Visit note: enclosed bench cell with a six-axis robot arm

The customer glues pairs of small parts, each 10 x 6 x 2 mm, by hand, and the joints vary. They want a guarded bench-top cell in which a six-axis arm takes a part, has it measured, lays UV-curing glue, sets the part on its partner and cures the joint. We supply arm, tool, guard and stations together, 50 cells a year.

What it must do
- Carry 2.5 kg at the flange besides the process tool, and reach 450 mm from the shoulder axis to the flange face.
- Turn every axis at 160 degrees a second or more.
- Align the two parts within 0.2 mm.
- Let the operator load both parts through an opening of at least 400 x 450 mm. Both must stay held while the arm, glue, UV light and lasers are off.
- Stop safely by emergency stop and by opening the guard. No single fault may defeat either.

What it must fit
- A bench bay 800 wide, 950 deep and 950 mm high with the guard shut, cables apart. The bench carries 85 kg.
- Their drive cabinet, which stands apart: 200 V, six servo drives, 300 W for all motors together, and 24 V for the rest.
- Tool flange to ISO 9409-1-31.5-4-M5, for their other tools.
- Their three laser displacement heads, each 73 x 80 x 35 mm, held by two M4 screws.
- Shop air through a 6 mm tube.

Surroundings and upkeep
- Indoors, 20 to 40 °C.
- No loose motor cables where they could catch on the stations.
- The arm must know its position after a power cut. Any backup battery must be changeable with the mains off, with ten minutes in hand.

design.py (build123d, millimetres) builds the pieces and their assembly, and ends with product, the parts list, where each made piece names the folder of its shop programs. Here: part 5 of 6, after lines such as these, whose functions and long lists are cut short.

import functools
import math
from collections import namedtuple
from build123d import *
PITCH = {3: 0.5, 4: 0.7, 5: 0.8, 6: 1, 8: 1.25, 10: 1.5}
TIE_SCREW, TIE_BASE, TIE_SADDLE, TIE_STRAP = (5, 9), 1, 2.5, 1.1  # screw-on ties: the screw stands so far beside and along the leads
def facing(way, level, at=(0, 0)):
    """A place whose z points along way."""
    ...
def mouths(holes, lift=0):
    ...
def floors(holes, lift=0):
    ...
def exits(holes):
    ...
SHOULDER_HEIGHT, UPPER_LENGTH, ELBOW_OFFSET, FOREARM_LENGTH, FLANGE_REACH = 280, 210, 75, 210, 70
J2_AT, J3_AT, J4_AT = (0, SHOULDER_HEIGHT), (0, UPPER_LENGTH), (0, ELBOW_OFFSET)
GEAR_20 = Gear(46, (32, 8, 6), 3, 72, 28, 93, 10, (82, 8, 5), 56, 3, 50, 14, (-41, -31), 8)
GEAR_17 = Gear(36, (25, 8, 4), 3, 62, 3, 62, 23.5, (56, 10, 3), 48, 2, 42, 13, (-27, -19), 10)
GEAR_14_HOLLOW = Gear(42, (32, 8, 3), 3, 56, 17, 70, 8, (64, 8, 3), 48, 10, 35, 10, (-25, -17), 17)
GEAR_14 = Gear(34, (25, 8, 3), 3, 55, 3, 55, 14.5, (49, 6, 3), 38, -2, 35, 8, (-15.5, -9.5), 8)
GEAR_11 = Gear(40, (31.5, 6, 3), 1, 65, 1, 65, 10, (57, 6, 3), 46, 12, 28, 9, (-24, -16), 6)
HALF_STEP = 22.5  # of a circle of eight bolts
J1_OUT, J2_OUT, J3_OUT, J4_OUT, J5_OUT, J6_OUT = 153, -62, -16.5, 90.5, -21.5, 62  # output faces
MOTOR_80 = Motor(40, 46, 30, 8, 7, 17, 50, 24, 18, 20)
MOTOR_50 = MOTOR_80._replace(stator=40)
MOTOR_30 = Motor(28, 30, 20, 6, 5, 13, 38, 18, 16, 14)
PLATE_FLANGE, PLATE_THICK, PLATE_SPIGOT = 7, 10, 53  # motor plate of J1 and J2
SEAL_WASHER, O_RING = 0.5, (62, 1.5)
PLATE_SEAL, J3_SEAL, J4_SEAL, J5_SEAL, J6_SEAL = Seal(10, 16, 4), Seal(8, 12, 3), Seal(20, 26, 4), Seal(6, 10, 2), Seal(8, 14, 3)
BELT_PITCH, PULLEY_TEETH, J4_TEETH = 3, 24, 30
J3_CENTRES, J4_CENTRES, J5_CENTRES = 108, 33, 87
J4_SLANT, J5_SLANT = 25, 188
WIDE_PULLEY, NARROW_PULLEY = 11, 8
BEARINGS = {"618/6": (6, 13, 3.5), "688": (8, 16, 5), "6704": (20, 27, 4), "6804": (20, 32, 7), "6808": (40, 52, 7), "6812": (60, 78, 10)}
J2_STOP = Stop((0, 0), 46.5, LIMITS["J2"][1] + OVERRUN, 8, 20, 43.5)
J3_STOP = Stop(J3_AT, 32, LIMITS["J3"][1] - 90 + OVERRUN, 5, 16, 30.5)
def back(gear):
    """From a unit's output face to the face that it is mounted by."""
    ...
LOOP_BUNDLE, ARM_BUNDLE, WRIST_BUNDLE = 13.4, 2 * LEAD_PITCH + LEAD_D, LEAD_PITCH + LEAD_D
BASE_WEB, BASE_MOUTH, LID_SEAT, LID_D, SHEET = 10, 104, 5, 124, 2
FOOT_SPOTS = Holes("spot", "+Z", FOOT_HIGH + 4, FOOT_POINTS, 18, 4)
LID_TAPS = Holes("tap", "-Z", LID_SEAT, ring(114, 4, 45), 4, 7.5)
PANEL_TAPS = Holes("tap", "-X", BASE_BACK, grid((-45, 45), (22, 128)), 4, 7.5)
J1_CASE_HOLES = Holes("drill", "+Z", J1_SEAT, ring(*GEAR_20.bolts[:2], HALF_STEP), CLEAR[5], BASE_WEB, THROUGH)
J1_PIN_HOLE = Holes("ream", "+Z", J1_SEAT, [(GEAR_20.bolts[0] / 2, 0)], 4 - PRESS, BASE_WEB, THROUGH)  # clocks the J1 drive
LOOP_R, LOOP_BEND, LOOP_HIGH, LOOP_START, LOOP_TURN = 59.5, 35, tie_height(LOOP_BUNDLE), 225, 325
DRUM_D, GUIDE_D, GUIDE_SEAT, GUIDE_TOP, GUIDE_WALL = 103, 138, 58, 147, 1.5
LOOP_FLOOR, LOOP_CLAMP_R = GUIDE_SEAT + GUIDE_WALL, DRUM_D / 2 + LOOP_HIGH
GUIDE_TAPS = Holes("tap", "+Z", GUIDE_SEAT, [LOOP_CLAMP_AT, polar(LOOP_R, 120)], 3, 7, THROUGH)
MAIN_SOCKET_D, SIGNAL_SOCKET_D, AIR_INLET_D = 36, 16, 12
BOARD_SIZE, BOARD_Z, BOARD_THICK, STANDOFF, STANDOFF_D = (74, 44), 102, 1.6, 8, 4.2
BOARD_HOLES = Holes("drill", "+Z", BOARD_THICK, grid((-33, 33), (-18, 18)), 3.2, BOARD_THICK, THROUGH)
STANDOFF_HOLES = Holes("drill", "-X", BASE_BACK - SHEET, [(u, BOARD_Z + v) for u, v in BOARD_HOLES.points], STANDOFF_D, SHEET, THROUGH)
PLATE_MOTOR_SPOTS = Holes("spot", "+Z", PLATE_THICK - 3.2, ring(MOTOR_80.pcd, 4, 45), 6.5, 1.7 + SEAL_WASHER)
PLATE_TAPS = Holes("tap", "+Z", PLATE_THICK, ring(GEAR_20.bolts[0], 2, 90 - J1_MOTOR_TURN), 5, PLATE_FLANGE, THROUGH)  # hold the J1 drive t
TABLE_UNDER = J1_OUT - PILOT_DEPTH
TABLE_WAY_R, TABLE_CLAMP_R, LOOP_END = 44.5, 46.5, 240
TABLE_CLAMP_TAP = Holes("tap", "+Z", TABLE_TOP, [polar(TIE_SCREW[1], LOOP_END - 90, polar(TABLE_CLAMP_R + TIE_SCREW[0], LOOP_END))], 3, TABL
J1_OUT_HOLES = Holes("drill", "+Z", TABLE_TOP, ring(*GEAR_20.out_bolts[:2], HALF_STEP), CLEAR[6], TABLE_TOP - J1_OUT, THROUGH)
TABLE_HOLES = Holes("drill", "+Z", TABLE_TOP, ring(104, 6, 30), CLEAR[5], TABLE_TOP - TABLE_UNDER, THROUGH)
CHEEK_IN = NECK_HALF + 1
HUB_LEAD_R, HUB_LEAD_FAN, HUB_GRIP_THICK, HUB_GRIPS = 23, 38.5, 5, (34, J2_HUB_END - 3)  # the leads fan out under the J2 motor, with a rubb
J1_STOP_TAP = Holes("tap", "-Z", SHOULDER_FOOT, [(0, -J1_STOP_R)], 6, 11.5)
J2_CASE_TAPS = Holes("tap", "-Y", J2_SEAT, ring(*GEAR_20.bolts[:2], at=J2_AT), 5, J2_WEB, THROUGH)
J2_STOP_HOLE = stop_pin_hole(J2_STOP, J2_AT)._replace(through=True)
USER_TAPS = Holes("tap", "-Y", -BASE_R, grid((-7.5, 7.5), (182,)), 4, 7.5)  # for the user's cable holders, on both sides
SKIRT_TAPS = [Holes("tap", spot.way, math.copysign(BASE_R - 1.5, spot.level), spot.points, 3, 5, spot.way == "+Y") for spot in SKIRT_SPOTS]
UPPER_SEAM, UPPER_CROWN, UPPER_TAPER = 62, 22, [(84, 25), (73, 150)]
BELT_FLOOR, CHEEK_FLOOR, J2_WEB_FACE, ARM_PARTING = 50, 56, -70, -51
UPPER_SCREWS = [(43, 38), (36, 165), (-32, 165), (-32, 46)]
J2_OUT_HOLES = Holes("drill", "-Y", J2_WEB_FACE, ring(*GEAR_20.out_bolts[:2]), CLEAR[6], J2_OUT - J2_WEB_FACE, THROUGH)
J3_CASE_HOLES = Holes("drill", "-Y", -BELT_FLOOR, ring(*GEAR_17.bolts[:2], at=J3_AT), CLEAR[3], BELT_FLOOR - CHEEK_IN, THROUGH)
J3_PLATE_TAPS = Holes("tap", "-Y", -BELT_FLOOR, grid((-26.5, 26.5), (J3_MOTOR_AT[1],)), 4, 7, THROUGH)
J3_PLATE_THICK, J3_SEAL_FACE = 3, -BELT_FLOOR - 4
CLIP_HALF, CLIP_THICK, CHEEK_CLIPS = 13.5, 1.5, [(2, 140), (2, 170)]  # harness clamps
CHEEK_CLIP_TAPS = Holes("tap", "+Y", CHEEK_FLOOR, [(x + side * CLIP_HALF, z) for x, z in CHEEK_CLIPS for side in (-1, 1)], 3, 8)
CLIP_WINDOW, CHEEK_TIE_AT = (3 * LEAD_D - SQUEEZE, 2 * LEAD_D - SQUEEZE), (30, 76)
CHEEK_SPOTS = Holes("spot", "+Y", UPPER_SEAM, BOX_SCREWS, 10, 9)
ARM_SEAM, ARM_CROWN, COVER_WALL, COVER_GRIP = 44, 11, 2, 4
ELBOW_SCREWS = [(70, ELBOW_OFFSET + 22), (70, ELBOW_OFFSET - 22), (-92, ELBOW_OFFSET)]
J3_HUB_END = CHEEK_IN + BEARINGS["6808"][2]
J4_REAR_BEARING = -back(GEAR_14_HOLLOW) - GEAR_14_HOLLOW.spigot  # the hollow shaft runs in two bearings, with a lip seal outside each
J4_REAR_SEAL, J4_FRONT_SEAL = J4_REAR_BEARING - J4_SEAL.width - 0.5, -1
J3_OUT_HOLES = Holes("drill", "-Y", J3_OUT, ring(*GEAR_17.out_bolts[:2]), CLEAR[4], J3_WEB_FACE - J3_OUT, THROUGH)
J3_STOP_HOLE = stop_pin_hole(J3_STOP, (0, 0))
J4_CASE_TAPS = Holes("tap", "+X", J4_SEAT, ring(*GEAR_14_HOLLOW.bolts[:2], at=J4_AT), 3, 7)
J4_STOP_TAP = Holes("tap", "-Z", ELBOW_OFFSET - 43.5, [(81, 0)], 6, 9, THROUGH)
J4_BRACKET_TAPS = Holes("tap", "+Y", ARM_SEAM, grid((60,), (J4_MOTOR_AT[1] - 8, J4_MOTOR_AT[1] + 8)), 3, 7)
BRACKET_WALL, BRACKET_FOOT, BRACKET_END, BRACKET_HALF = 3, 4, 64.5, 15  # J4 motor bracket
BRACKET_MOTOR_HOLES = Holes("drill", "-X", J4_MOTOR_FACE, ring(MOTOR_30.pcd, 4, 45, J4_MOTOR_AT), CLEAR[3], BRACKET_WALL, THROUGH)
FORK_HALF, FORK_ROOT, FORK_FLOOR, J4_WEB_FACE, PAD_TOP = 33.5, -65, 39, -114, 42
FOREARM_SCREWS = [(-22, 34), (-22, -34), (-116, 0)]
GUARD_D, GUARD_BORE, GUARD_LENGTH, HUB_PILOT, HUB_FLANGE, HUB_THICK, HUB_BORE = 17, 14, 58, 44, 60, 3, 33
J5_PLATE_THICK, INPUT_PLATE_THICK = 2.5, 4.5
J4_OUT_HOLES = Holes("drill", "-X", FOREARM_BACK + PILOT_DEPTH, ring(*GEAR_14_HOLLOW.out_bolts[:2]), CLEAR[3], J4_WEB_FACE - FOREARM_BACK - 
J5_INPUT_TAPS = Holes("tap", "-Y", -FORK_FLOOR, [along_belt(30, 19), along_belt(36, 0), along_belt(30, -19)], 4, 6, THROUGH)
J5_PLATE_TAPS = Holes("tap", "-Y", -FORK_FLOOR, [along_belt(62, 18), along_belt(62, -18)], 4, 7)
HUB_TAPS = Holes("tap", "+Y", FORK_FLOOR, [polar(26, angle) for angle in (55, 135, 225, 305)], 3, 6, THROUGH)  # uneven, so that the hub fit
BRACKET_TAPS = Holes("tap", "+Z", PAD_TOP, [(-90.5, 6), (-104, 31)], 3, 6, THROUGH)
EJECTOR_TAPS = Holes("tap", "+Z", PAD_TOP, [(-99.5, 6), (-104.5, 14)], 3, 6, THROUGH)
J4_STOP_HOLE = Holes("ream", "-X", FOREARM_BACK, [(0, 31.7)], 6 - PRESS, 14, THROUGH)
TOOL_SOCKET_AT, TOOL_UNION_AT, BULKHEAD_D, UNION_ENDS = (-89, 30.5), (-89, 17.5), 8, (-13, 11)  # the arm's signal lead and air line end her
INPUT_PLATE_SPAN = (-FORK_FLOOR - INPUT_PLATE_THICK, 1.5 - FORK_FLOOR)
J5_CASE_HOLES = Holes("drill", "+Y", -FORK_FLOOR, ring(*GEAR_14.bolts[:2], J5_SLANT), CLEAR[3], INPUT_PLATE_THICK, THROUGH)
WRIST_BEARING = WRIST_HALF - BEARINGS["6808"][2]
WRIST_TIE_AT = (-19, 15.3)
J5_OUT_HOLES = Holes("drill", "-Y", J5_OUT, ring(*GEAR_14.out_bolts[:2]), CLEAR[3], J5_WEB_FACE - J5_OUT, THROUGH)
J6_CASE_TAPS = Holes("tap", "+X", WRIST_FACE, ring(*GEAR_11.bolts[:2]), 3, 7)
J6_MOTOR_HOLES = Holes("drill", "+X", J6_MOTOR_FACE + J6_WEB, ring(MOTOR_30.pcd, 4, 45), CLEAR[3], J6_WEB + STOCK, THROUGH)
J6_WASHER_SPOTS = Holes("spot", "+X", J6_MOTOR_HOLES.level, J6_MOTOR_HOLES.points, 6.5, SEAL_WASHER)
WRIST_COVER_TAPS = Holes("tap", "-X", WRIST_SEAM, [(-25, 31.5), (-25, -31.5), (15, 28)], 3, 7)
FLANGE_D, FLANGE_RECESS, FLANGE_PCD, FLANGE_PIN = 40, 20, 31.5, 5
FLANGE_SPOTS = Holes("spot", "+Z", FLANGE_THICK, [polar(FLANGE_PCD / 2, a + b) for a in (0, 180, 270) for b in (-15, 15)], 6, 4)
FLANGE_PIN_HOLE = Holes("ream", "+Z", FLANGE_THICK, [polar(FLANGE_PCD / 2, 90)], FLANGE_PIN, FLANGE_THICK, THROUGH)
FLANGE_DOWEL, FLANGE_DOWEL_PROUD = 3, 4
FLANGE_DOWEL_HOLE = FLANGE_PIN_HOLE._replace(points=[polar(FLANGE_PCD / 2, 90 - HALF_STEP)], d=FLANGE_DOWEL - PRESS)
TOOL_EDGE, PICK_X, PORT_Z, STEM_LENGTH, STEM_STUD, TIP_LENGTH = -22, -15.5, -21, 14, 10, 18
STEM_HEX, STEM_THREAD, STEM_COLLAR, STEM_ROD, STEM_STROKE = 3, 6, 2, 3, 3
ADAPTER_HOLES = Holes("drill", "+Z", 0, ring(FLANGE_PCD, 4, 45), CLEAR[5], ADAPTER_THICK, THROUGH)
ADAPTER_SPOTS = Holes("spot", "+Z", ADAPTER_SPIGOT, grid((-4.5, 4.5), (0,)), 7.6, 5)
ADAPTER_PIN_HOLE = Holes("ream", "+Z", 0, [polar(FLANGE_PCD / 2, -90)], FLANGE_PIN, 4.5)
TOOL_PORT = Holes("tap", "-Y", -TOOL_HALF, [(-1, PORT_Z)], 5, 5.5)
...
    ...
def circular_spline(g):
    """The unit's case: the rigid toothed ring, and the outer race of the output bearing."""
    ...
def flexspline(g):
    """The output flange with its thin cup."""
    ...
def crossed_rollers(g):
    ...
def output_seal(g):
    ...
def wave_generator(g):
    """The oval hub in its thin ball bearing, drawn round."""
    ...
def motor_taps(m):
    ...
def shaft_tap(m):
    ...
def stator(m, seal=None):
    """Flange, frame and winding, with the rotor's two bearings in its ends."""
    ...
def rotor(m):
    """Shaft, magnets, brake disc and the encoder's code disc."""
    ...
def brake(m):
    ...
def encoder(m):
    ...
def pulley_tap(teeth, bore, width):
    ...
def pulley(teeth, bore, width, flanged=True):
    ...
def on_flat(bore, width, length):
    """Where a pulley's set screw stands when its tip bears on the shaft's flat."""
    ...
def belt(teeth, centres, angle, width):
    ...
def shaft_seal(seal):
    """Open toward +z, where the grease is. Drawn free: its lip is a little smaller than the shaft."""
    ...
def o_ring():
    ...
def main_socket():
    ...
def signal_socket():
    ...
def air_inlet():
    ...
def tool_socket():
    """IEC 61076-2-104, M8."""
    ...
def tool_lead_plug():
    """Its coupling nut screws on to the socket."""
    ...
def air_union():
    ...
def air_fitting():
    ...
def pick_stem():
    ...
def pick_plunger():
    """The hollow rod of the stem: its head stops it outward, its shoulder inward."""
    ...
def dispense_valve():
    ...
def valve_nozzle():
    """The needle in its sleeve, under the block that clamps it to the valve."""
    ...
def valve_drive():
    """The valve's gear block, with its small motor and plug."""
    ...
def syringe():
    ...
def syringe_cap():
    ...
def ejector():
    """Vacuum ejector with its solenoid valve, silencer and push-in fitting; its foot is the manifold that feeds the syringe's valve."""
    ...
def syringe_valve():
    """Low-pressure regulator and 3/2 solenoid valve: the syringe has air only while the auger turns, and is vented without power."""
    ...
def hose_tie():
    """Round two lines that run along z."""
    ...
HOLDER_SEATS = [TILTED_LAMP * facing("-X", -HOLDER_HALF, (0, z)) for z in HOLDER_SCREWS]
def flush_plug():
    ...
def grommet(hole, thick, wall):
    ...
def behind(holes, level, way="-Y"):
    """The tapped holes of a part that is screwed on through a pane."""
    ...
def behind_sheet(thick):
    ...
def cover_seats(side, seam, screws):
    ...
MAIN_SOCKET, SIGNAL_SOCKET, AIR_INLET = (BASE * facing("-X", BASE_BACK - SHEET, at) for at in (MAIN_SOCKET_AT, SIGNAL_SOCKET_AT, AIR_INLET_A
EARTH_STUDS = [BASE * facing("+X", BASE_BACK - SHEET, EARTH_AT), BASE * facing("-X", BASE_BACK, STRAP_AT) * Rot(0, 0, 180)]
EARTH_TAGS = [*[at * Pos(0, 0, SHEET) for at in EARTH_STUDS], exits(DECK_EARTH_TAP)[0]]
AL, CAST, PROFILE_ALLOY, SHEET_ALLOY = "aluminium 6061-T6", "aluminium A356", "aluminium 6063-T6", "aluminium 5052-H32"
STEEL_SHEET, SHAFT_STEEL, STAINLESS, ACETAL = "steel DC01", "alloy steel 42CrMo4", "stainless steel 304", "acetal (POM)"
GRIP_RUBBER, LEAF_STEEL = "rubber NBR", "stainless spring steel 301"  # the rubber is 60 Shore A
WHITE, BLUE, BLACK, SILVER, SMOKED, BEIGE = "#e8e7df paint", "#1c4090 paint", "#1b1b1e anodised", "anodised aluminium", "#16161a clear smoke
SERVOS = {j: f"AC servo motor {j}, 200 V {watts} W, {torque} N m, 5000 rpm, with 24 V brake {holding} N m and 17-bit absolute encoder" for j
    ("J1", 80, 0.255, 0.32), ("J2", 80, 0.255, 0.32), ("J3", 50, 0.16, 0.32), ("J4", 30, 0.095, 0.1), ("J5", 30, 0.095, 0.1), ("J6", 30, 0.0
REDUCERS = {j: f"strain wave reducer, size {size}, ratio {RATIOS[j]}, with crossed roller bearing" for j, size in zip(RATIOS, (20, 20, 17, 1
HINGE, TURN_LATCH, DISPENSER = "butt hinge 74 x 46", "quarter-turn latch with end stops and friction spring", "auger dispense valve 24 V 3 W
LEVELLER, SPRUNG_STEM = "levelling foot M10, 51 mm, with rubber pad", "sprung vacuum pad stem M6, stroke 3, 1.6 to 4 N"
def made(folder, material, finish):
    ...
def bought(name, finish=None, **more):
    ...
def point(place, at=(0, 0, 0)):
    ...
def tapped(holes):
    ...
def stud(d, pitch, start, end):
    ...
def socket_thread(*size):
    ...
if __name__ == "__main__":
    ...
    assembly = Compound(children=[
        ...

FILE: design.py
        *[BASE * at * cap_screw(8, 30) for at in floors(FOOT_SPOTS, 1.6)],  # Base bolt
        BASE * make_bottom_cover(),  # Bottom cover-1
        *[BASE * at * button_screw(4, 8) for at in mouths(LID_TAPS, SHEET)],  # Bottom cover screw
        BASE * make_connector_panel(),  # Connector panel-1
        *[BASE * at * button_screw(4, 8) for at in mouths(PANEL_TAPS, SHEET)],  # Connector panel screw
        MAIN_SOCKET * main_socket(),  # Motor connector-1
        MAIN_SOCKET * behind_sheet(SHEET) * nut(MAIN_SOCKET_D, 41, 4),  # Motor connector nut-1
        SIGNAL_SOCKET * signal_socket(),  # Signal connector-1
        SIGNAL_SOCKET * behind_sheet(SHEET) * nut(SIGNAL_SOCKET_D, 20, 3),  # Signal connector nut-1
        AIR_INLET * air_inlet(),  # Air inlet-1
        AIR_INLET * behind_sheet(SHEET) * nut(AIR_INLET_D, 15, 3),  # Air inlet nut-1
        *[at * ring_terminal() for at in EARTH_TAGS],  # Earth tag
        *[at * clinch_stud(4, 12) for at in EARTH_STUDS],  # Earth stud
        *[at * Pos(0, 0, TAG_THICK) * washer(4.3, 8, 0.5) for at in EARTH_TAGS[:2]],  # Earth washer
        *[at * Pos(0, 0, TAG_THICK + 0.5) * Rot(0, 0, 30) * nut(4, 7, 3.2) for at in EARTH_TAGS[:2]],  # Earth nut
        EARTH_TAGS[2] * Pos(0, 0, TAG_THICK) * cap_screw(4, 10),  # Deck earth screw-1
        *[BASE * at * Rot(180, 0, 0) * washer(3, STANDOFF_D, STANDOFF) for at in mouths(STANDOFF_HOLES)],  # Standoff
        BOARD * make_battery_board(),  # Battery board-1
        *[BOARD * at * cap_screw(3, 6) for at in mouths(BOARD_HOLES)],  # Board screw
        BASE * make_loop_guide(),  # Loop guide-1
        BASE * mouths(GUIDE_TAPS, GUIDE_WALL)[1] * button_screw(3, 8),  # Loop guide screw-1
        BASE * Rot(0, 0, LOOP_START) * Pos(LOOP_CLAMP_R, 0, LOOP_FLOOR) * Rot(0, 0, 180) * screw_tie(LOOP_BUNDLE),  # Loop clamp-1
        BASE * mouths(GUIDE_TAPS, GUIDE_WALL + TIE_BASE)[0] * button_screw(3, 8),  # Loop clamp screw-1
        BASE * mouths(J1_PIN_HOLE, -7)[0] * dowel(4, 12),  # J1 drive pin-1
        J1_MOTOR * stator(MOTOR_80),  # J1 motor stator-1
        J1_MOTOR * rotor(MOTOR_80),  # J1 motor rotor-1
        J1_MOTOR * brake(MOTOR_80),  # J1 brake-1
        J1_MOTOR * encoder(MOTOR_80),  # J1 encoder-1
        J1_MOTOR * make_motor_plate(),  # Motor plate-1
        J1_MOTOR * Pos(0, 0, 2.8) * shaft_seal(PLATE_SEAL),  # J1 shaft seal-1
        J1_MOTOR * Pos(0, 0, PLATE_THICK - 0.55) * o_ring(),  # J1 O-ring-1
        *[J1_MOTOR * at * washer(3.2, 6, SEAL_WASHER) for at in floors(PLATE_MOTOR_SPOTS)],  # J1 sealing washer
        *[J1_MOTOR * at * button_screw(3, 10) for at in floors(PLATE_MOTOR_SPOTS, SEAL_WASHER)],  # J1 motor screw
        J1_MOTOR * Pos(0, 0, MOTOR_80.reach) * washer(3.2, 9, 0.8),  # J1 hub washer-1
        J1_MOTOR * Pos(0, 0, MOTOR_80.reach + 0.8) * cap_screw(3, 6),  # J1 hub screw-1
        J1_GEAR * circular_spline(GEAR_20),  # J1 circular spline-1
        J1_GEAR * crossed_rollers(GEAR_20),  # J1 crossed roller bearing-1
        J1_GEAR * output_seal(GEAR_20),  # J1 output seal-1
        SHOULDER * facing("+Z", J1_OUT) * Rot(0, 0, HALF_STEP) * flexspline(GEAR_20),  # J1 flexspline-1
        J1_MOTOR * Pos(0, 0, back(GEAR_20) + PLATE_THICK) * wave_generator(GEAR_20),  # J1 wave generator-1
        *[J1_MOTOR * at * button_screw(5, 16) for at in mouths(PLATE_TAPS, GEAR_20.thick)],  # J1 plate screw
        *[BASE * at * cap_screw(5, 25) for at in exits(J1_CASE_HOLES)],  # J1 case screw
        # shoulder and J2
        SHOULDER * make_turntable(),  # Turntable-1
        *[SHOULDER * at * cap_screw(6, 16) for at in mouths(J1_OUT_HOLES)],  # J1 output screw
        SHOULDER * Rot(0, 0, LOOP_END) * Pos(TABLE_CLAMP_R, 0, TABLE_UNDER) * Rot(180, 0, 0) * screw_tie(LOOP_BUNDLE),  # Turntable clamp-1
        SHOULDER * exits(TABLE_CLAMP_TAP)[0] * Pos(0, 0, TIE_BASE) * button_screw(3, 6),  # Turntable clamp screw-1
        SHOULDER * make_shoulder(),  # Shoulder-1
        *[SHOULDER * at * cap_screw(5, 20) for at in exits(TABLE_HOLES)],  # Turntable screw
        *[SHOULDER * at * cap_screw(6, 10) for at in mouths(J1_STOP_TAP)],  # J1 stop bolt
        SHOULDER * floors(J2_STOP_HOLE)[0] * dowel(J2_STOP.pin_d, J2_STOP.pin_length),  # J2 stop pin-1
        *[SHOULDER * facing("-Y", y + HUB_GRIP_THICK, J2_AT) * make_hub_grip() for y in HUB_GRIPS],  # Hub grip
        *[SHOULDER * at * button_screw(4, 6) for at in mouths(USER_TAPS)],  # Blanking screw
        *[SHOULDER * mouths(tap)[0] * button_screw(3, 4) for tap in SKIRT_TAPS],  # Skirt screw
        J2_MOTOR * stator(MOTOR_80),  # J2 motor stator-1
        J2_MOTOR * rotor(MOTOR_80),  # J2 motor rotor-1
        J2_MOTOR * brake(MOTOR_80),  # J2 brake-1
        J2_MOTOR * encoder(MOTOR_80),  # J2 encoder-1
        J2_MOTOR * make_motor_plate(),  # Motor plate-2
        J2_MOTOR * Pos(0, 0, 2.8) * shaft_seal(PLATE_SEAL),  # J2 shaft seal-1
        J2_MOTOR * Pos(0, 0, PLATE_THICK - 0.55) * o_ring(),  # J2 O-ring-1
        *[J2_MOTOR * at * washer(3.2, 6, SEAL_WASHER) for at in floors(PLATE_MOTOR_SPOTS)],  # J2 sealing washer
        *[J2_MOTOR * at * button_screw(3, 10) for at in floors(PLATE_MOTOR_SPOTS, SEAL_WASHER)],  # J2 motor screw
        J2_MOTOR * Pos(0, 0, MOTOR_80.reach) * washer(3.2, 9, 0.8),  # J2 hub washer-1
        J2_MOTOR * Pos(0, 0, MOTOR_80.reach + 0.8) * cap_screw(3, 6),  # J2 hub screw-1
        J2_GEAR * circular_spline(GEAR_20),  # J2 circular spline-1
        J2_GEAR * crossed_rollers(GEAR_20),  # J2 crossed roller bearing-1
        J2_GEAR * output_seal(GEAR_20),  # J2 output seal-1
        UPPER * facing("-Y", J2_OUT) * flexspline(GEAR_20),  # J2 flexspline-1
        J2_MOTOR * Pos(0, 0, back(GEAR_20) + PLATE_THICK) * wave_generator(GEAR_20),  # J2 wave generator-1
        *[SHOULDER * at * cap_screw(5, 25) for at in mouths(J2_CASE_TAPS, PLATE_FLANGE + GEAR_20.thick)],  # J2 case screw
        UPPER * facing("+Y", CHEEK_IN) * bearing_ring("6812", True),  # J2 support bearing inner ring-1
        UPPER * facing("+Y", CHEEK_IN) * bearing_ring("6812", False),  # J2 support bearing outer ring-1
        # upper arm and J3
        UPPER * make_upper_arm(),  # Upper arm-1
        *[UPPER * at * cap_screw(6, 16) for at in mouths(J2_OUT_HOLES)],  # J2 output screw
        UPPER * make_upper_arm_cheek(),  # Upper arm cheek-1
        *[UPPER * at * cap_screw(5, 20) for at in floors(CHEEK_SPOTS)],  # Cheek screw
        *[UPPER * facing("+Y", CHEEK_FLOOR, at) * cable_clamp(*CLIP_WINDOW) for at in CHEEK_CLIPS],  # Harness clamp
        *[UPPER * at * button_screw(3, 8) for at in mouths(CHEEK_CLIP_TAPS, CLIP_THICK)],  # Harness clamp screw
        *[at * screw_tie(ARM_BUNDLE) for at in (CHEEK_TIE, ELBOW_TIE)],  # Harness tie
        *[at * Pos(*TIE_SCREW, TIE_BASE) * button_screw(3, 8) for at in (CHEEK_TIE, ELBOW_TIE, FORK_TIE)],  # Harness tie screw
        UPPER * make_left_arm_cover(),  # Left arm cover-1
        UPPER * make_right_arm_cover(),  # Right arm cover-1
        *[UPPER * at * cap_screw(3, 10) for at in cover_seats(1, UPPER_SEAM, UPPER_SCREWS)],  # Left arm cover screw
        *[UPPER * at * cap_screw(3, 10) for at in cover_seats(-1, UPPER_SEAM, UPPER_SCREWS)],  # Right arm cover screw
        J3_MOTOR * stator(MOTOR_50),  # J3 motor stator-1
        J3_MOTOR * rotor(MOTOR_50),  # J3 motor rotor-1
        J3_MOTOR * brake(MOTOR_50),  # J3 brake-1
        J3_MOTOR * encoder(MOTOR_50),  # J3 encoder-1
        UPPER * make_j3_motor_mount(),  # J3 motor mount-1
        *[J3_MOTOR * at * cap_screw(3, 8) for at in mouths(motor_taps(MOTOR_50), J3_PLATE_THICK)],  # J3 motor screw
        *[UPPER * at * cap_screw(4, 10) for at in mouths(J3_PLATE_TAPS, J3_PLATE_THICK)],  # J3 mount screw
        J3_MOTOR * Pos(0, 0, MOTOR_50.shoulder) * pulley(PULLEY_TEETH, 8, WIDE_PULLEY),  # J3 motor pulley-1
        J3_MOTOR * Pos(0, 0, MOTOR_50.shoulder) * on_flat(8, WIDE_PULLEY, 6) * set_screw(3, 6),  # J3 motor pulley set screw-1
        J3_PULLEY * pulley(PULLEY_TEETH, 8, WIDE_PULLEY),  # J3 input pulley-1
        J3_PULLEY * on_flat(8, WIDE_PULLEY, 6) * set_screw(3, 6),  # J3 input pulley set screw-1
        J3_PULLEY * belt(PULLEY_TEETH, J3_CENTRES, -90, WIDE_PULLEY),  # J3 belt-1
        J3_GEAR * circular_spline(GEAR_17),  # J3 circular spline-1
        J3_GEAR * crossed_rollers(GEAR_17),  # J3 crossed roller bearing-1
        J3_GEAR * output_seal(GEAR_17),  # J3 output seal-1
        ELBOW * facing("+Y", J3_OUT) * flexspline(GEAR_17),  # J3 flexspline-1
        J3_GEAR * wave_generator(GEAR_17),  # J3 wave generator-1
        *[UPPER * at * cap_screw(3, 16) for at in mouths(J3_CASE_HOLES)],  # J3 case screw
        J3_GEAR * make_j3_input_shaft(),  # J3 input shaft-1
        UPPER * facing("+Y", J3_SEAL_FACE, J3_AT) * shaft_seal(J3_SEAL),  # J3 shaft seal-1
        J3_GEAR * Pos(0, 0, -GEAR_17.floor) * bearing_ring("688", True),  # J3 front input bearing inner ring-1
        J3_GEAR * Pos(0, 0, -GEAR_17.floor) * bearing_ring("688", False),  # J3 front input bearing outer ring-1
        J3_GEAR * Pos(0, 0, J3_SHAFT_SHOULDER - 5) * bearing_ring("688", True),  # J3 rear input bearing inner ring-1
        J3_GEAR * Pos(0, 0, J3_SHAFT_SHOULDER - 5) * bearing_ring("688", False),  # J3 rear input bearing outer ring-1
        ELBOW * facing("+Y", CHEEK_IN) * bearing_ring("6808", True),  # J3 support bearing inner ring-1
        ELBOW * facing("+Y", CHEEK_IN) * bearing_ring("6808", False),  # J3 support bearing outer ring-1
        # elbow and J4
        ELBOW * make_elbow_housing(),  # Elbow housing-1
        *[ELBOW * at * cap_screw(4, 16) for at in exits(J3_OUT_HOLES)],  # J3 output screw
        ELBOW * floors(J3_STOP_HOLE)[0] * dowel(J3_STOP.pin_d, J3_STOP.pin_length),  # J3 stop pin-1
        *[at * hub_liner() for at in (ELBOW * facing("+Y", J3_HUB_END), FOREARM * facing("+Y", FORK_FLOOR + HUB_THICK))],  # Hub liner
        ELBOW * mouths(J4_STOP_TAP, -1.5)[0] * set_screw(6, 12),  # J4 stop screw-1
        ELBOW * make_left_elbow_cover(),  # Left elbow cover-1
        ELBOW * make_right_elbow_cover(),  # Right elbow cover-1
        *[ELBOW * at * cap_screw(3, 10) for at in cover_seats(1, ARM_SEAM, ELBOW_SCREWS)],  # Left elbow cover screw
        *[ELBOW * at * cap_screw(3, 10) for at in cover_seats(-1, ARM_SEAM, ELBOW_SCREWS)],  # Right elbow cover screw
        J4_MOTOR * stator(MOTOR_30),  # J4 motor stator-1
        J4_MOTOR * rotor(MOTOR_30),  # J4 motor rotor-1
        J4_MOTOR * brake(MOTOR_30),  # J4 brake-1
        J4_MOTOR * encoder(MOTOR_30),  # J4 encoder-1
        ELBOW * make_j4_motor_bracket(),  # J4 motor bracket-1
        *[ELBOW * at * button_screw(3, 8) for at in exits(BRACKET_MOTOR_HOLES)],  # J4 motor screw
        *[ELBOW * at * cap_screw(3, 10) for at in mouths(J4_BRACKET_TAPS, BRACKET_FOOT)],  # J4 bracket screw
        J4_MOTOR * Pos(0, 0, MOTOR_30.shoulder) * pulley(PULLEY_TEETH, 6, NARROW_PULLEY, flanged=False),  # J4 motor pulley-1
        J4_MOTOR * Pos(0, 0, MOTOR_30.shoulder) * on_flat(6, NARROW_PULLEY, 6) * set_screw(3, 6),  # J4 motor pulley set screw-1
        J4_PULLEY * pulley(J4_TEETH, 20, NARROW_PULLEY),  # J4 input pulley-1
        J4_PULLEY * on_flat(20, NARROW_PULLEY, 3) * set_screw(3, 3),  # J4 input pulley set screw-1
        J4_PULLEY * belt(J4_TEETH, J4_CENTRES, J4_SLANT, NARROW_PULLEY),  # J4 belt-1
        J4_GEAR * circular_spline(GEAR_14_HOLLOW),  # J4 circular spline-1
        J4_GEAR * crossed_rollers(GEAR_14_HOLLOW),  # J4 crossed roller bearing-1
        J4_GEAR * output_seal(GEAR_14_HOLLOW),  # J4 output seal-1
        FOREARM * facing("+X", J4_OUT - FOREARM_LENGTH) * flexspline(GEAR_14_HOLLOW),  # J4 flexspline-1
        J4_GEAR * wave_generator(GEAR_14_HOLLOW),  # J4 wave generator-1
        *[ELBOW * at * cap_screw(3, 14) for at in mouths(J4_CASE_TAPS, GEAR_14_HOLLOW.thick)],  # J4 case screw
        J4_GEAR * Pos(0, 0, J4_REAR_BEARING) * bearing_ring("6804", True),  # J4 input bearing inner ring-1
        J4_GEAR * Pos(0, 0, J4_REAR_BEARING) * bearing_ring("6804", False),  # J4 input bearing outer ring-1
        J4_GEAR * Pos(0, 0, -GEAR_14_HOLLOW.floor) * bearing_ring("6704", True),  # J4 front input bearing inner ring-1
        J4_GEAR * Pos(0, 0, -GEAR_14_HOLLOW.floor) * bearing_ring("6704", False),  # J4 front input bearing outer ring-1
        J4_GEAR * Pos(0, 0, J4_REAR_SEAL) * shaft_seal(J4_SEAL),  # J4 shaft seal-1
        J4_GEAR * facing("-Z", J4_FRONT_SEAL) * shaft_seal(J4_SEAL),  # J4 front shaft seal-1
        # forearm and J5
        FOREARM * make_forearm(),  # Forearm-1
        *[FOREARM * at * cap_screw(3, 10) for at in exits(J4_OUT_HOLES)],  # J4 output screw
        FOREARM * mouths(J4_STOP_HOLE, -10)[0] * dowel(6, 20),  # J4 stop pin-1
        FOREARM * facing("+X", J4_WEB_FACE) * make_cable_guard(),  # Cable guard-1
        FOREARM * facing("+X", J4_WEB_FACE - 6) * grommet(GUARD_BORE, 8, 1.7),  # Guard grip-1
        FORK_TIE * screw_tie(WRIST_BUNDLE),  # Fork tie-1
        FOREARM * facing("+X", FORK_ROOT) * flush_plug(),  # Forearm plug-1
        *[FOREARM * Rot(flip, 0, 0) * make_forearm_cover() for flip in (0, 180)],  # Forearm cover
        *[FOREARM * at * cap_screw(3, 10) for at in cover_seats(1, ARM_SEAM, FOREARM_SCREWS)],  # Left forearm cover screw
        *[FOREARM * at * cap_screw(3, 10) for at in cover_seats(-1, ARM_SEAM, FOREARM_SCREWS)],  # Right forearm cover screw
        J5_MOTOR * stator(MOTOR_30),  # J5 motor stator-1
        J5_MOTOR * rotor(MOTOR_30),  # J5 motor rotor-1
        J5_MOTOR * brake(MOTOR_30),  # J5 brake-1
        J5_MOTOR * encoder(MOTOR_30),  # J5 encoder-1
        FOREARM * make_j5_motor_mount(),  # J5 motor mount-1
        *[J5_MOTOR * at * button_screw(3, 6) for at in mouths(motor_taps(MOTOR_30), J5_PLATE_THICK)],  # J5 motor screw
        *[FOREARM * at * button_screw(4, 8) for at in mouths(J5_PLATE_TAPS, J5_PLATE_THICK)],  # J5 mount screw
        J5_MOTOR * Pos(0, 0, MOTOR_30.shoulder) * pulley(PULLEY_TEETH, 6, NARROW_PULLEY),  # J5 motor pulley-1
        J5_MOTOR * Pos(0, 0, MOTOR_30.shoulder) * on_flat(6, NARROW_PULLEY, 6) * set_screw(3, 6),  # J5 motor pulley set screw-1
        J5_PULLEY * pulley(PULLEY_TEETH, 6, NARROW_PULLEY),  # J5 input pulley-1
        J5_PULLEY * on_flat(6, NARROW_PULLEY, 6) * set_screw(3, 6),  # J5 input pulley set screw-1
        J5_PULLEY * belt(PULLEY_TEETH, J5_CENTRES, J5_SLANT, NARROW_PULLEY),  # J5 belt-1
        J5_GEAR * Rot(0, 0, -J5_SLANT) * circular_spline(GEAR_14),  # J5 circular spline-1
        J5_GEAR * crossed_rollers(GEAR_14),  # J5 crossed roller bearing-1
        J5_GEAR * output_seal(GEAR_14),  # J5 output seal-1
        WRIST * facing("+Y", J5_OUT) * flexspline(GEAR_14),  # J5 flexspline-1
        J5_GEAR * wave_generator(GEAR_14),  # J5 wave generator-1
        FOREARM * make_j5_input_plate(),  # J5 input plate-1
        *[FOREARM * at * cap_screw(3, 10) for at in exits(J5_CASE_HOLES)],  # J5 case screw
        *[FOREARM * at * cap_screw(4, 10) for at in mouths(J5_INPUT_TAPS, INPUT_PLATE_THICK)],  # J5 input plate screw
        J5_GEAR * make_j5_input_shaft(),  # J5 input shaft-1
        FOREARM * facing("+Y", INPUT_PLATE_SPAN[0]) * shaft_seal(J5_SEAL),  # J5 shaft seal-1
        J5_GEAR * Pos(0, 0, -GEAR_14.floor) * bearing_ring("618/6", True),  # J5 front input bearing inner ring-1
        J5_GEAR * Pos(0, 0, -GEAR_14.floor) * bearing_ring("618/6", False),  # J5 front input bearing outer ring-1
        J5_GEAR * Pos(0, 0, J5_SHAFT_SHOULDER - BEARINGS["618/6"][2]) * bearing_ring("618/6", True),  # J5 rear input bearing inner ring-1
        J5_GEAR * Pos(0, 0, J5_SHAFT_SHOULDER - BEARINGS["618/6"][2]) * bearing_ring("618/6", False),  # J5 rear input bearing outer ring-1
        FOREARM * facing("+Y", 0) * make_support_hub(),  # Support hub-1
        *[FOREARM * at * cap_screw(3, 8) for at in mouths(HUB_TAPS, HUB_THICK)],  # Support hub screw
        FOREARM * facing("+Y", WRIST_BEARING) * bearing_ring("6808", True),  # J5 support bearing inner ring-1
        FOREARM * facing("+Y", WRIST_BEARING) * bearing_ring("6808", False),  # J5 support bearing outer ring-1
        FOREARM * make_ejector_bracket(),  # Ejector bracket-1
        *[FOREARM * at * cap_screw(3, 8) for at in mouths(BRACKET_TAPS, BRACKET_SHEET)],  # Ejector bracket screw
        TOOL_SOCKET * tool_socket(),  # Tool socket-1
        TOOL_SOCKET * behind_sheet(BRACKET_SHEET) * nut(BULKHEAD_D, 10, 2.5),  # Tool socket nut-1
        TOOL_PLUGGED * tool_lead_plug(),  # Tool lead plug-1
        TOOL_UNION * air_union(),  # Air union-1
        TOOL_UNION * behind_sheet(BRACKET_SHEET) * nut(BULKHEAD_D, 10, 3),  # Air union nut-1
        FOREARM * ejector(),  # Vacuum ejector-1
        FOREARM * syringe_valve(),  # Syringe valve-1
        *[FOREARM * at * cap_screw(3, 30) for at in mouths(EJECTOR_TAPS, SYRINGE_VALVE_TOP - PAD_TOP)],  # Ejector screw
        HOSE_TIE * hose_tie(),  # Hose tie-1
        # wrist and J6
        WRIST * make_wrist(),  # Wrist-1
        *[WRIST * at * cap_screw(3, 10) for at in exits(J5_OUT_HOLES)],  # J5 output screw
        WRIST * make_wrist_cover(),  # Wrist cover-1
        *[WRIST * at * cap_screw(3, 10) for at in mouths(WRIST_COVER_TAPS, COVER_GRIP)],  # Wrist cover screw
        J6_MOTOR * stator(MOTOR_30, J6_SEAL),  # J6 motor stator-1
        J6_MOTOR * Pos(0, 0, 2 - J6_SEAL.width) * shaft_seal(J6_SEAL),  # J6 shaft seal-1
        J6_MOTOR * rotor(MOTOR_30),  # J6 motor rotor-1
        J6_MOTOR * brake(MOTOR_30),  # J6 brake-1
        J6_MOTOR * encoder(MOTOR_30),  # J6 encoder-1
        WRIST * facing("+X", WRIST_TIE_AT[0]) * wrist_tie(),  # Wrist tie-1
        *[WRIST * at * washer(3.2, 6, SEAL_WASHER) for at in floors(J6_WASHER_SPOTS)],  # J6 sealing washer
        *[WRIST * at * button_screw(3, 8) for at in mouths(J6_MOTOR_HOLES)],  # J6 motor screw
        J6_MOTOR * Pos(0, 0, MOTOR_30.reach) * washer(3.2, 9, 0.8),  # J6 hub washer-1
        J6_MOTOR * Pos(0, 0, MOTOR_30.reach + 0.8) * cap_screw(3, 6),  # J6 hub screw-1
        J6_GEAR * circular_spline(GEAR_11),  # J6 circular spline-1
        J6_GEAR * crossed_rollers(GEAR_11),  # J6 crossed roller bearing-1
        J6_GEAR * output_seal(GEAR_11),  # J6 output seal-1

        FLANGE * flexspline(GEAR_11),  # J6 flexspline-1
        J6_GEAR * wave_generator(GEAR_11),  # J6 wave generator-1
        *[WRIST * at * cap_screw(3, 12) for at in mouths(J6_CASE_TAPS, GEAR_11.thick - 4)],  # J6 case screw
        FLANGE * make_tool_flange(),  # Tool flange-1
        FLANGE * floors(FLANGE_DOWEL_HOLE, -FLANGE_DOWEL_PROUD)[0] * dowel(FLANGE_DOWEL, 10),  # Flange dowel-1
        *[FLANGE * at * cap_screw(3, 10) for at in floors(FLANGE_SPOTS)],  # Flange screw
        # tool
        FLANGE * mouths(FLANGE_PIN_HOLE, -7.5)[0] * Rot(0, 0, 90) * diamond_pin(FLANGE_PIN, 12, ADAPTER_PIN_HOLE.depth),  # Flange pin-1
        TOOL * make_tool_adapter(),  # Tool adapter-1
        *[TOOL * at * cap_screw(5, 14) for at in exits(ADAPTER_HOLES)],  # Adapter screw
        TOOL * make_tool_plate(),  # Tool plate-1
        *[TOOL * at * cap_screw(4, 12) for at in floors(ADAPTER_SPOTS)],  # Tool plate screw
        TOOL * mouths(TOOL_PORT)[0] * air_fitting(),  # Tool fitting-1
        TOOL * mouths(TOOL_PLUG)[0] * set_screw(4, 4),  # Tool plug-1
        *[TOOL * at * dowel(4, 10) for at in floors(TOOL_DOWELS)],  # Tool plate pin
        *[TOOL * at * dowel(3, 10) for at in floors(TOOL_CLAMP_DOWELS)],  # Clamp pin
        STEM * pick_stem(),  # Pick stem-1
        STEM * pick_plunger(),  # Pick plunger-1
        STEM * Pos(0, 0, STEM_COLLAR - STEM_LENGTH) * washer(5, 6, STEM_LENGTH - STEM_COLLAR - STEM_HEX),  # Pick spring-1
        TOOL * make_tip_guide(),  # Tip guide-1
        *[TOOL * at * button_screw(3, 5) for at in mouths(TIP_GUIDE_TAPS, TIP_GUIDE_THICK)],  # Tip guide screw
        STEM * Pos(0, 0, -STEM_LENGTH) * make_pick_tip(),  # Pick tip-1
        VALVE * make_valve_clamp(),  # Valve clamp-1
        *[VALVE * at * cap_screw(3, 12) for at in mouths(CLAMP_HOLES)],  # Clamp screw
        *[VALVE * at * cap_screw(3, 20) for at in mouths(PINCH_HOLES)],  # Pinch screw
        VALVE * dispense_valve(),  # Dispense valve-1
        VALVE * valve_nozzle(),  # Dispense nozzle-1
        VALVE * valve_drive(),  # Dispense drive-1
        VALVE * syringe(),  # Syringe-1
        VALVE * syringe_cap(),  # Syringe cap-1
    ])

    product = {
        "name": "Enclosed workcell with a six-axis robot arm",
        "yearly": 50,
        "pieces": {
            "Deck": made("deck", AL, BLACK),
            "Levelling foot": bought(LEVELLER, "zinc steel", grams=115, material="steel", threads=[stud(10, 1.5, DECK_TOP - 1, 21)]),
            "Foot pad": bought(LEVELLER, "black rubber", grams=7, material="rubber NBR"),
            "Foot nut": bought("ISO4032 M10"),
            "Rail": made("rail", PROFILE_ALLOY, SILVER),
            "Post": made("post", PROFILE_ALLOY, SILVER),
            "Corner block": made("corner_block", AL, SILVER),
            "Corner screw": bought("ISO7380 M8x25"),
            "Corner cap": bought("ribbed plug for a 20 mm hole", "black plastic", material="LDPE"),
            "Frame slot nut": bought("T-slot nut M6", "zinc steel", material="steel", threads=[socket_thread(6, 1, NUT_COLLAR, -4)]),
            "Frame washer": bought("ISO7089 M6"),
            "Frame screw": bought("ISO4762 M6x20"),
            "Front panel": made("front_panel", "PC", SMOKED),
            "Right panel": made("right_panel", "PC", SMOKED),
            "Rear panel": made("rear_panel", "PC", "clear"),
            "Left panel": made("left_panel", "PC", SMOKED),
            "Roof panel": made("roof_panel", "PC", SMOKED),
            "Rail gasket": bought("panel gasket for 6 mm panes, 610 long", "black rubber", material="rubber EPDM"),
            "Post gasket": bought("panel gasket for 6 mm panes, 686 long", "black rubber", material="rubber EPDM"),
            "Hinge spacer": made("hinge_spacer", ACETAL, "black plastic"),
            "Hinge frame leaf": bought(HINGE, "black paint", grams=55, material="zinc"),
            "Hinge door leaf": bought(HINGE, "black paint", grams=50, material="zinc"),
            "Hinge screw": bought("ISO10642 M5x25", "blackened steel"),
            "Hinge washer": bought("large washer ISO 7093 M5", "steel"),
            "Hinge nut": bought("ISO7040 M5"),
            "Door": made("door", "PC", SMOKED),
            "Door screw": bought("ISO10642 M5x20", "steel"),
            "Door washer": bought("large washer ISO 7093 M5", "steel"),
            "Door nut": bought("ISO7040 M5"),
            "Door stiffener": made("door_stiffener", AL, BLACK),
            "Stiffener screw": bought("ISO7380 M5x16"),
            "Door handle": bought("bow handle, 96 mm centres", BLACK, material="aluminium 6061-T6", threads=tapped(behind(HANDLE_HOLES, DOOR_FACE, "+Y"))),
            "Handle screw": bought("ISO7380 M5x12"),
            "Door magnet": bought("coded magnet for the safety switch", "black plastic", grams=25, material="PBT-GF30", threads=tapped(behind(KEY_HOLES, PANE_FRONT))),
            "Magnet screw": bought("ISO7380 M5x12"),
            "Door switch": bought("coded safety switch, two channels, 24 V", "black plastic", grams=30, material="PBT-GF30", threads=tapped(behind(SWITCH_HOLES, PANE_BACK))),
            "Switch screw": bought("ISO7380 M5x12", "steel"),
            "Cable saddle": bought("cable saddle with M4 inserts", "black plastic", grams=4, material="PA6", threads=tapped(behind(SADDLE_HOLES, PANE_BACK))),
            "Saddle screw": bought("ISO7380 M4x12", "steel"),
            "Latch body": bought(TURN_LATCH, "black paint", grams=20, material="zinc", threads=[stud(LATCH_D, 1, 0, -14)]),
            "Latch knob": bought(TURN_LATCH, "steel", grams=45, material="zinc"),
            "Latch nut": bought("panel nut M16 x 1", "steel", threads=[socket_thread(LATCH_D, 1, 0, 3)]),
            "Emergency stop button": bought("emergency stop button, 22 mm, two break contacts, 24 V", "#c0281e plastic", grams=45, material="PA6", threads=[stud(BUTTON_D, 1, 0, -16)]),
            "Stop button nut": bought("panel nut M22 x 1", "steel", threads=[socket_thread(BUTTON_D, 1, 0, 3)]),
            "Console slot nut": bought("T-slot nut M4", "zinc steel", material="steel", threads=[socket_thread(4, 0.7, NUT_COLLAR, -4)]),
            "Console block": made("console_block", AL, SILVER),
            "Console block screw": bought("ISO4762 M4x20"),
            "Console": made("console", STAINLESS, "stainless steel"),
            "Console screw": bought("ISO7380 M4x8"),
            "Push button": bought("lit push button, 22 mm, 24 V", "#e4e9fa plastic", grams=28, material="stainless steel 304", threads=[stud(BUTTON_D, 1, 0, -16)]),
            "Push button nut": bought("panel nut M22 x 1", "steel", threads=[socket_thread(BUTTON_D, 1, 0, 3)]),
            "Left stand": made("left_stand", AL, BLACK),
            "Middle stand": made("middle_stand", AL, BLACK),
            "Right stand": made("right_stand", AL, BLACK),
            "Stand foot": made("stand_foot", AL, BLACK),
            "Stand screw": bought("ISO7380 M5x20", "steel"),
            "Laser head": bought("laser displacement sensor head, 24 V 4 W", "#232326 paint", grams=280, material="aluminium A380"),
            "Laser head screw": bought("ISO4762 M4x45", "steel"),
            "Nest pedestal": made("nest_pedestal", AL, BLACK),
            "Nest": made("nest", ACETAL, BEIGE),
            "Nest screw": bought("ISO4762 M3x16"),
            "Nest insert": bought("INSERT M5x5"),
            "Nest fitting": bought("push-in fitting M5 for 4 mm tube", "steel", grams=3, material="brass C360", threads=[stud(5, 0.8, 0, -4)]),
            "Lamp post": made("lamp_post", AL, BLACK),
            "UV lamp": bought("UV LED spot head, 24 V 3 W", "blackened steel", grams=8, material="stainless steel 304"),
            "Lamp set screw": bought("ISO4026 M3x6"),
            "Tilted UV lamp": bought("UV LED spot head on a tilting holder, 24 V 3 W", BLACK, grams=55, material="aluminium 6061-T6",
                                     threads=[{"male": False, "d": 3, "pitch": PITCH[3], "from": point(at), "to": point(at, (0, 0, -HOLDER_THREAD))} for at in HOLDER_SEATS]),
            "Lamp clamp screw": bought("ISO7380 M3x4", "steel"),
            "Station screw": bought("ISO4762 M6x25"),
            "Station pin": bought("ISO2338 4x12"),
            "Tilted lamp screw": bought("ISO4762 M6x20"),
            "Lamp foot": made("lamp_foot", AL, BLACK),
            "Lamp post screw": bought("ISO4762 M6x20"),
            "Tie mount": bought("self-adhesive cable tie mount with tie", "white plastic", material="PA6"),
            "Grommet": bought("cable grommet for a 40 mm hole", "black rubber", material="rubber EPDM"),
            "Junction box": bought("junction box 200 x 150 x 90 with DIN rail and cable glands", "dark grey paint", grams=820, material="aluminium A380", threads=tapped(JUNCTION_LID_TAPS)),
            "Junction slot nut": bought("T-slot nut M6", "zinc steel", material="steel", threads=[socket_thread(6, 1, NUT_COLLAR, -4)]),
            "Junction box screw": bought("ISO4762 M6x12"),
            "Laser controller": bought("fieldbus controller for three laser sensor heads, 24 V, with interlock input, DIN rail clip", "dark grey plastic", grams=220, material="PC-ABS V0"),
            "UV lamp driver": bought("constant-current driver for three UV LED heads, 24 V, DIN rail clip", "dark grey plastic", grams=150, material="PC-ABS V0"),
            "IO module": bought("fieldbus I/O module 24 V with separately fed output groups and a speed-controlled output for the auger, DIN rail clip", "light grey plastic", grams=160, material="PC-ABS V0"),
            "Safety relay": bought("safety relay 24 V, two channels, four contacts 6 A, DIN rail clip", "#e0c010 plastic", grams=170, material="PC-ABS V0"),
            "Guard relay": bought("guard door safety relay 24 V, two channels, four contacts 6 A, DIN rail clip", "#e0c010 plastic", grams=170, material="PC-ABS V0"),
            "Fuse terminal": bought("terminal block with a 5 A and a 1 A fuse, DIN rail clip", "light grey plastic", grams=70, material="PA6 V0"),
            "Junction box lid": bought("lid for junction box 200 x 150", "dark grey paint", grams=240, material="aluminium A380"),
            "Junction lid screw": bought("ISO7380 M4x12"),
            "Lead saddle": bought("strain relief saddle 16 x 21", "black plastic", material="PA6"),
            "Lead saddle screw": bought("ISO7380 M3x8"),
            "Cable plate": made("cable_plate", "PC", "clear"),
            "Cable plate screw": bought("ISO7380 M5x20", "steel"),
            "Cable plate nut": bought("ISO7040 M5"),
            "Cord clamp": bought("split cable entry frame with strain relief inserts for 14, 6, 4 and 4 mm", "black plastic", material="PA6", threads=tapped(behind(ENTRY_HOLES, CABLE_PLATE_SPAN[0], "+Y"))),
            "Cord clamp screw": bought("ISO7380 M5x12"),
            "Valve terminal": bought("valve terminal, supply plate, two normally vented 3/2 solenoid valves and a vacuum generator, 24 V", "#23262e plastic", grams=700, material="aluminium A380", threads=tapped(behind(TERMINAL_HOLES, PANE_FRONT, "+Y"))),
            "Air regulator": bought("filter regulator, 0.39 MPa, with lockable shut-off and relief valve", "black plastic", grams=220, material="aluminium A380", threads=tapped(behind(REGULATOR_HOLES, PANE_FRONT, "+Y"))),
            "Rear panel screw": bought("ISO7380 M5x12"),
            "Base": made("base", CAST, BLUE),
            "Base pin": bought("ISO2338 6x16"),
            "Base washer": bought("ISO7089 M8"),
            "Base bolt": bought("ISO4762 M8x30"),
            "Bottom cover": made("bottom_cover", STEEL_SHEET, "zinc steel"),
            "Bottom cover screw": bought("ISO7380 M4x8"),
            "Connector panel": made("connector_panel", STEEL_SHEET, "zinc steel"),
            "Connector panel screw": bought("ISO7380 M4x8"),
            "Motor connector": bought("keyed round connector with plug, 54 poles, 250 V 5 A", "steel", grams=150, material="aluminium A380", threads=[stud(MAIN_SOCKET_D, 1, 0, -12)]),
            "Motor connector nut": bought("panel nut M36 x 1", "steel", threads=[socket_thread(MAIN_SOCKET_D, 1, 0, 4)]),
            "Signal connector": bought("keyed round connector, 10 poles, 30 V 1 A", "steel", grams=20, material="brass C360", threads=[stud(SIGNAL_SOCKET_D, 1, 0, -14)]),
            "Signal connector nut": bought("panel nut M16 x 1", "steel", threads=[socket_thread(SIGNAL_SOCKET_D, 1, 0, 3)]),
            "Air inlet": bought("bulkhead union for 4 mm tube", "steel", grams=15, material="brass C360", threads=[stud(AIR_INLET_D, 1, 0, -14)]),
            "Air inlet nut": bought("panel nut M12 x 1", "steel", threads=[socket_thread(AIR_INLET_D, 1, 0, 3)]),
            "Earth tag": bought("serrated ring terminal M4, angled, for 1.5 mm2", "steel", grams=1, material="copper"),
            "Earth stud": bought("STUD M4x12"),
            "Earth washer": bought("toothed lock washer DIN 6797 M4", "steel"),
            "Earth nut": bought("ISO4032 M4"),
            "Deck earth screw": bought("ISO4762 M4x10"),
            "Standoff": bought("STANDOFF M3x8"),
            "Battery board": made("battery_board", "FR4", "green"),
            "Board screw": bought("ISO4762 M3x6"),
            "Loop clamp": bought("screw-on cable tie", "white plastic", material="PA6"),
            "Loop clamp screw": bought("ISO7380 M3x8"),
            "Loop guide": made("loop_guide", "PA12", "white plastic"),
            "Loop guide screw": bought("ISO7380 M3x8"),
            "J1 drive pin": bought("ISO2338 4x12"),
            "J1 motor stator": bought(SERVOS["J1"], "black paint", grams=300, material="steel", threads=tapped(motor_taps(MOTOR_80))),
            "J1 motor rotor": bought(SERVOS["J1"], "steel", grams=120, material="steel", threads=tapped(shaft_tap(MOTOR_80))),
            "J1 brake": bought(SERVOS["J1"], "steel", grams=150, material="steel"),
            "J1 encoder": bought(SERVOS["J1"], "black plastic", grams=40, material="PBT-GF30"),
            "Motor plate": made("motor_plate", AL, "aluminium"),
            "J1 shaft seal": bought("shaft seal 10 x 16 x 4", "black rubber", grams=1, material="rubber NBR"),
            "J1 O-ring": bought("ORING 62x1.5"),
            "J1 sealing washer": bought("copper sealing washer 3.2 x 6 x 0.5", "copper", material="copper"),
            "J1 motor screw": bought("ISO7380 M3x10"),
            "J1 hub washer": bought("large washer ISO 7093 M3", "steel"),
            "J1 hub screw": bought("ISO4762 M3x6"),
            "J1 circular spline": bought(REDUCERS["J1"], "steel", grams=680, material="steel", threads=tapped(case_taps(GEAR_20))),
            "J1 crossed roller bearing": bought(REDUCERS["J1"], "chrome", grams=9, material="steel"),
            "J1 output seal": bought(REDUCERS["J1"], "black rubber", grams=1, material="rubber NBR"),
            "J1 flexspline": bought(REDUCERS["J1"], "steel", grams=175, material="steel", threads=tapped(output_taps(GEAR_20))),
            "J1 wave generator": bought(REDUCERS["J1"], "steel", grams=115, material="steel"),
            "J1 plate screw": bought("ISO7380 M5x16"),
            "J1 case screw": bought("ISO4762 M5x25"),
            "Turntable": made("turntable", AL, "aluminium"),
            "J1 output screw": bought("ISO4762 M6x16"),
            "Turntable clamp": bought("screw-on cable tie", "white plastic", material="PA6"),
            "Turntable clamp screw": bought("ISO7380 M3x6"),
            "Shoulder": made("shoulder", CAST, WHITE),
            "Turntable screw": bought("ISO4762 M5x20"),
            "J1 stop bolt": bought("ISO4762 M6x10"),
            "J2 stop pin": bought("hardened dowel pin ISO 8734, 8 x 20", "steel", material="steel"),
            "Hub grip": made("hub_grip", GRIP_RUBBER, "black rubber"),
            "Blanking screw": bought("ISO7380 M4x6", "steel"),
            "Skirt screw": bought("ISO7380 M3x4", "steel"),
            "J2 motor stator": bought(SERVOS["J2"], "black paint", grams=300, material="steel", threads=tapped(motor_taps(MOTOR_80))),
            "J2 motor rotor": bought(SERVOS["J2"], "steel", grams=120, material="steel", threads=tapped(shaft_tap(MOTOR_80))),
            "J2 brake": bought(SERVOS["J2"], "steel", grams=150, material="steel"),
            "J2 encoder": bought(SERVOS["J2"], "black plastic", grams=40, material="PBT-GF30"),
            "J2 shaft seal": bought("shaft seal 10 x 16 x 4", "black rubber", grams=1, material="rubber NBR"),
            "J2 O-ring": bought("ORING 62x1.5"),
            "J2 sealing washer": bought("copper sealing washer 3.2 x 6 x 0.5", "copper", material="copper"),
            "J2 motor screw": bought("ISO7380 M3x10"),
            "J2 hub washer": bought("large washer ISO 7093 M3", "steel"),
            "J2 hub screw": bought("ISO4762 M3x6"),
            "J2 circular spline": bought(REDUCERS["J2"], "steel", grams=680, material="steel", threads=tapped(case_taps(GEAR_20))),
            "J2 crossed roller bearing": bought(REDUCERS["J2"], "chrome", grams=9, material="steel"),
            "J2 output seal": bought(REDUCERS["J2"], "black rubber", grams=1, material="rubber NBR"),
            "J2 flexspline": bought(REDUCERS["J2"], "steel", grams=175, material="steel", threads=tapped(output_taps(GEAR_20))),
            "J2 wave generator": bought(REDUCERS["J2"], "steel", grams=115, material="steel"),
            "J2 case screw": bought("ISO4762 M5x25"),
            "J2 support bearing inner ring": bought("sealed ball bearing 6812-2RS C3", "steel", grams=38),
            "J2 support bearing outer ring": bought("sealed ball bearing 6812-2RS C3", "steel", grams=62),
            "Upper arm": made("upper_arm", CAST, WHITE),
            "J2 output screw": bought("ISO4762 M6x16"),
            "Upper arm cheek": made("upper_arm_cheek", CAST, WHITE),
            "Cheek screw": bought("ISO4762 M5x20"),
            "Harness clamp": bought("saddle clamp for a flat harness", "white plastic", material="PA6"),
            "Harness clamp screw": bought("ISO7380 M3x8"),
            "Harness tie": bought("screw-on cable tie", "white plastic", material="PA6"),
            "Harness tie screw": bought("ISO7380 M3x8"),
            "Left arm cover": made("left_arm_cover", "PA12", WHITE),
            "Right arm cover": made("right_arm_cover", "PA12", WHITE),
            "Left arm cover screw": bought("ISO4762 M3x10", "steel"),
            "Right arm cover screw": bought("ISO4762 M3x10", "steel"),
            "J3 motor stator": bought(SERVOS["J3"], "black paint", grams=240, material="steel", threads=tapped(motor_taps(MOTOR_50))),
            "J3 motor rotor": bought(SERVOS["J3"], "steel", grams=100, material="steel", threads=tapped(shaft_tap(MOTOR_50))),
            "J3 brake": bought(SERVOS["J3"], "steel", grams=150, material="steel"),
            "J3 encoder": bought(SERVOS["J3"], "black plastic", grams=40, material="PBT-GF30"),
            "J3 motor mount": made("j3_motor_mount", STEEL_SHEET, "zinc steel"),
            "J3 motor screw": bought("ISO4762 M3x8"),
            "J3 mount screw": bought("ISO4762 M4x10"),
            "J3 motor pulley": bought("timing pulley 3GT, 3 mm pitch, 24 teeth, bore 8", "aluminium", material="aluminium 7075-T6", threads=tapped(pulley_tap(PULLEY_TEETH, 8, WIDE_PULLEY))),
            "J3 motor pulley set screw": bought("ISO4026 M3x6"),
            "J3 input pulley": bought("timing pulley 3GT, 3 mm pitch, 24 teeth, bore 8", "aluminium", material="aluminium 7075-T6", threads=tapped(pulley_tap(PULLEY_TEETH, 8, WIDE_PULLEY))),
            "J3 input pulley set screw": bought("ISO4026 M3x6"),
            "J3 belt": bought("timing belt 288-3GT, 3 mm pitch, 9 wide", "black rubber", material="rubber CR"),
            "J3 circular spline": bought(REDUCERS["J3"], "steel", grams=300, material="steel", threads=tapped(case_taps(GEAR_17))),
            "J3 crossed roller bearing": bought(REDUCERS["J3"], "chrome", grams=7, material="steel"),
            "J3 output seal": bought(REDUCERS["J3"], "black rubber", grams=1, material="rubber NBR"),
            "J3 flexspline": bought(REDUCERS["J3"], "steel", grams=92, material="steel", threads=tapped(output_taps(GEAR_17))),
            "J3 wave generator": bought(REDUCERS["J3"], "steel", grams=60, material="steel"),
            "J3 case screw": bought("ISO4762 M3x16"),
            "J3 input shaft": made("j3_input_shaft", SHAFT_STEEL, "blackened steel"),
            "J3 shaft seal": bought("shaft seal 8 x 12 x 3", "black rubber", grams=0.5, material="rubber NBR"),
            "J3 front input bearing inner ring": bought("BEARING 688"),
            "J3 front input bearing outer ring": bought("BEARING 688"),
            "J3 rear input bearing inner ring": bought("BEARING 688"),
            "J3 rear input bearing outer ring": bought("BEARING 688"),
            "J3 support bearing inner ring": bought("sealed ball bearing 6808-2RS C3", "steel", grams=12),
            "J3 support bearing outer ring": bought("sealed ball bearing 6808-2RS C3", "steel", grams=19),
            "Elbow housing": made("elbow_housing", CAST, WHITE),
            "J3 output screw": bought("ISO4762 M4x16"),
            "J3 stop pin": bought("hardened dowel pin ISO 8734, 5 x 16", "steel", material="steel"),
            "Hub liner": bought("ribbed cable bushing with rounded lips, for a 33 mm hole", "black plastic", material="PA6"),
            "J4 stop screw": bought("ISO4026 M6x12"),
            "Left elbow cover": made("left_elbow_cover", "PA12", WHITE),
            "Right elbow cover": made("right_elbow_cover", "PA12", WHITE),
            "Left elbow cover screw": bought("ISO4762 M3x10", "steel"),
            "Right elbow cover screw": bought("ISO4762 M3x10", "steel"),
            "J4 motor stator": bought(SERVOS["J4"], "black paint", grams=115, material="steel", threads=tapped(motor_taps(MOTOR_30))),
            "J4 motor rotor": bought(SERVOS["J4"], "steel", grams=48, material="steel", threads=tapped(shaft_tap(MOTOR_30))),
            "J4 brake": bought(SERVOS["J4"], "steel", grams=52, material="steel"),
            "J4 encoder": bought(SERVOS["J4"], "black plastic", grams=20, material="PBT-GF30"),
            "J4 motor bracket": made("j4_motor_bracket", AL, "aluminium"),
            "J4 motor screw": bought("ISO7380 M3x8"),
            "J4 bracket screw": bought("ISO4762 M3x10"),
            "J4 motor pulley": bought("timing pulley 3GT, 3 mm pitch, 24 teeth, bore 6, without flanges", "aluminium", material="aluminium 7075-T6", threads=tapped(pulley_tap(PULLEY_TEETH, 6, NARROW_PULLEY))),
            "J4 motor pulley set screw": bought("ISO4026 M3x6"),
            "J4 input pulley": bought("timing pulley 3GT, 3 mm pitch, 30 teeth, bore 20", "aluminium", material="aluminium 7075-T6", threads=tapped(pulley_tap(J4_TEETH, 20, NARROW_PULLEY))),
            "J4 input pulley set screw": bought("ISO4026 M3x3"),
            "J4 belt": bought("timing belt 147-3GT, 3 mm pitch, 6 wide", "black rubber", material="rubber CR"),
            "J4 circular spline": bought(REDUCERS["J4"], "steel", grams=340, material="steel"),
            "J4 crossed roller bearing": bought(REDUCERS["J4"], "chrome", grams=8, material="steel"),
            "J4 output seal": bought(REDUCERS["J4"], "black rubber", grams=1, material="rubber NBR"),
            "J4 flexspline": bought(REDUCERS["J4"], "steel", grams=92, material="steel", threads=tapped(output_taps(GEAR_14_HOLLOW))),
            "J4 wave generator": bought(REDUCERS["J4"], "steel", grams=60, material="steel"),
            "J4 case screw": bought("ISO4762 M3x14"),
            "J4 input bearing inner ring": bought(REDUCERS["J4"], "steel", grams=7, material="steel"),
            "J4 input bearing outer ring": bought(REDUCERS["J4"], "steel", grams=11, material="steel"),
            "J4 front input bearing inner ring": bought(REDUCERS["J4"], "steel", grams=2, material="steel"),
            "J4 front input bearing outer ring": bought(REDUCERS["J4"], "steel", grams=4, material="steel"),
            "J4 shaft seal": bought(REDUCERS["J4"], "black rubber", grams=1, material="rubber NBR"),
            "J4 front shaft seal": bought(REDUCERS["J4"], "black rubber", grams=1, material="rubber NBR"),
            "Forearm": made("forearm", CAST, WHITE),
            "J4 output screw": bought("ISO4762 M3x10"),
            "J4 stop pin": bought("ISO2338 6x20"),
            "Cable guard": made("cable_guard", AL, SILVER),
            "Guard grip": bought("split strain relief bush for a 14 mm hole", "black rubber", material="rubber EPDM"),
            "Fork tie": bought("screw-on cable tie", "white plastic", material="PA6"),
            "Forearm plug": bought("flush ribbed plug for a 40 mm hole", "#e8e7df plastic", material="PA6"),
            "Forearm cover": made("forearm_cover", "PA12", WHITE),
            "Left forearm cover screw": bought("ISO4762 M3x10", "steel"),
            "Right forearm cover screw": bought("ISO4762 M3x10", "steel"),
            "J5 motor stator": bought(SERVOS["J5"], "black paint", grams=115, material="steel", threads=tapped(motor_taps(MOTOR_30))),
            "J5 motor rotor": bought(SERVOS["J5"], "steel", grams=48, material="steel", threads=tapped(shaft_tap(MOTOR_30))),
            "J5 brake": bought(SERVOS["J5"], "steel", grams=52, material="steel"),
            "J5 encoder": bought(SERVOS["J5"], "black plastic", grams=20, material="PBT-GF30"),
            "J5 motor mount": made("j5_motor_mount", STEEL_SHEET, "zinc steel"),
            "J5 motor screw": bought("ISO7380 M3x6"),
            "J5 mount screw": bought("ISO7380 M4x8"),
            "J5 motor pulley": bought("timing pulley 3GT, 3 mm pitch, 24 teeth, bore 6", "aluminium", material="aluminium 7075-T6", threads=tapped(pulley_tap(PULLEY_TEETH, 6, NARROW_PULLEY))),
            "J5 motor pulley set screw": bought("ISO4026 M3x6"),
            "J5 input pulley": bought("timing pulley 3GT, 3 mm pitch, 24 teeth, bore 6", "aluminium", material="aluminium 7075-T6", threads=tapped(pulley_tap(PULLEY_TEETH, 6, NARROW_PULLEY))),
            "J5 input pulley set screw": bought("ISO4026 M3x6"),
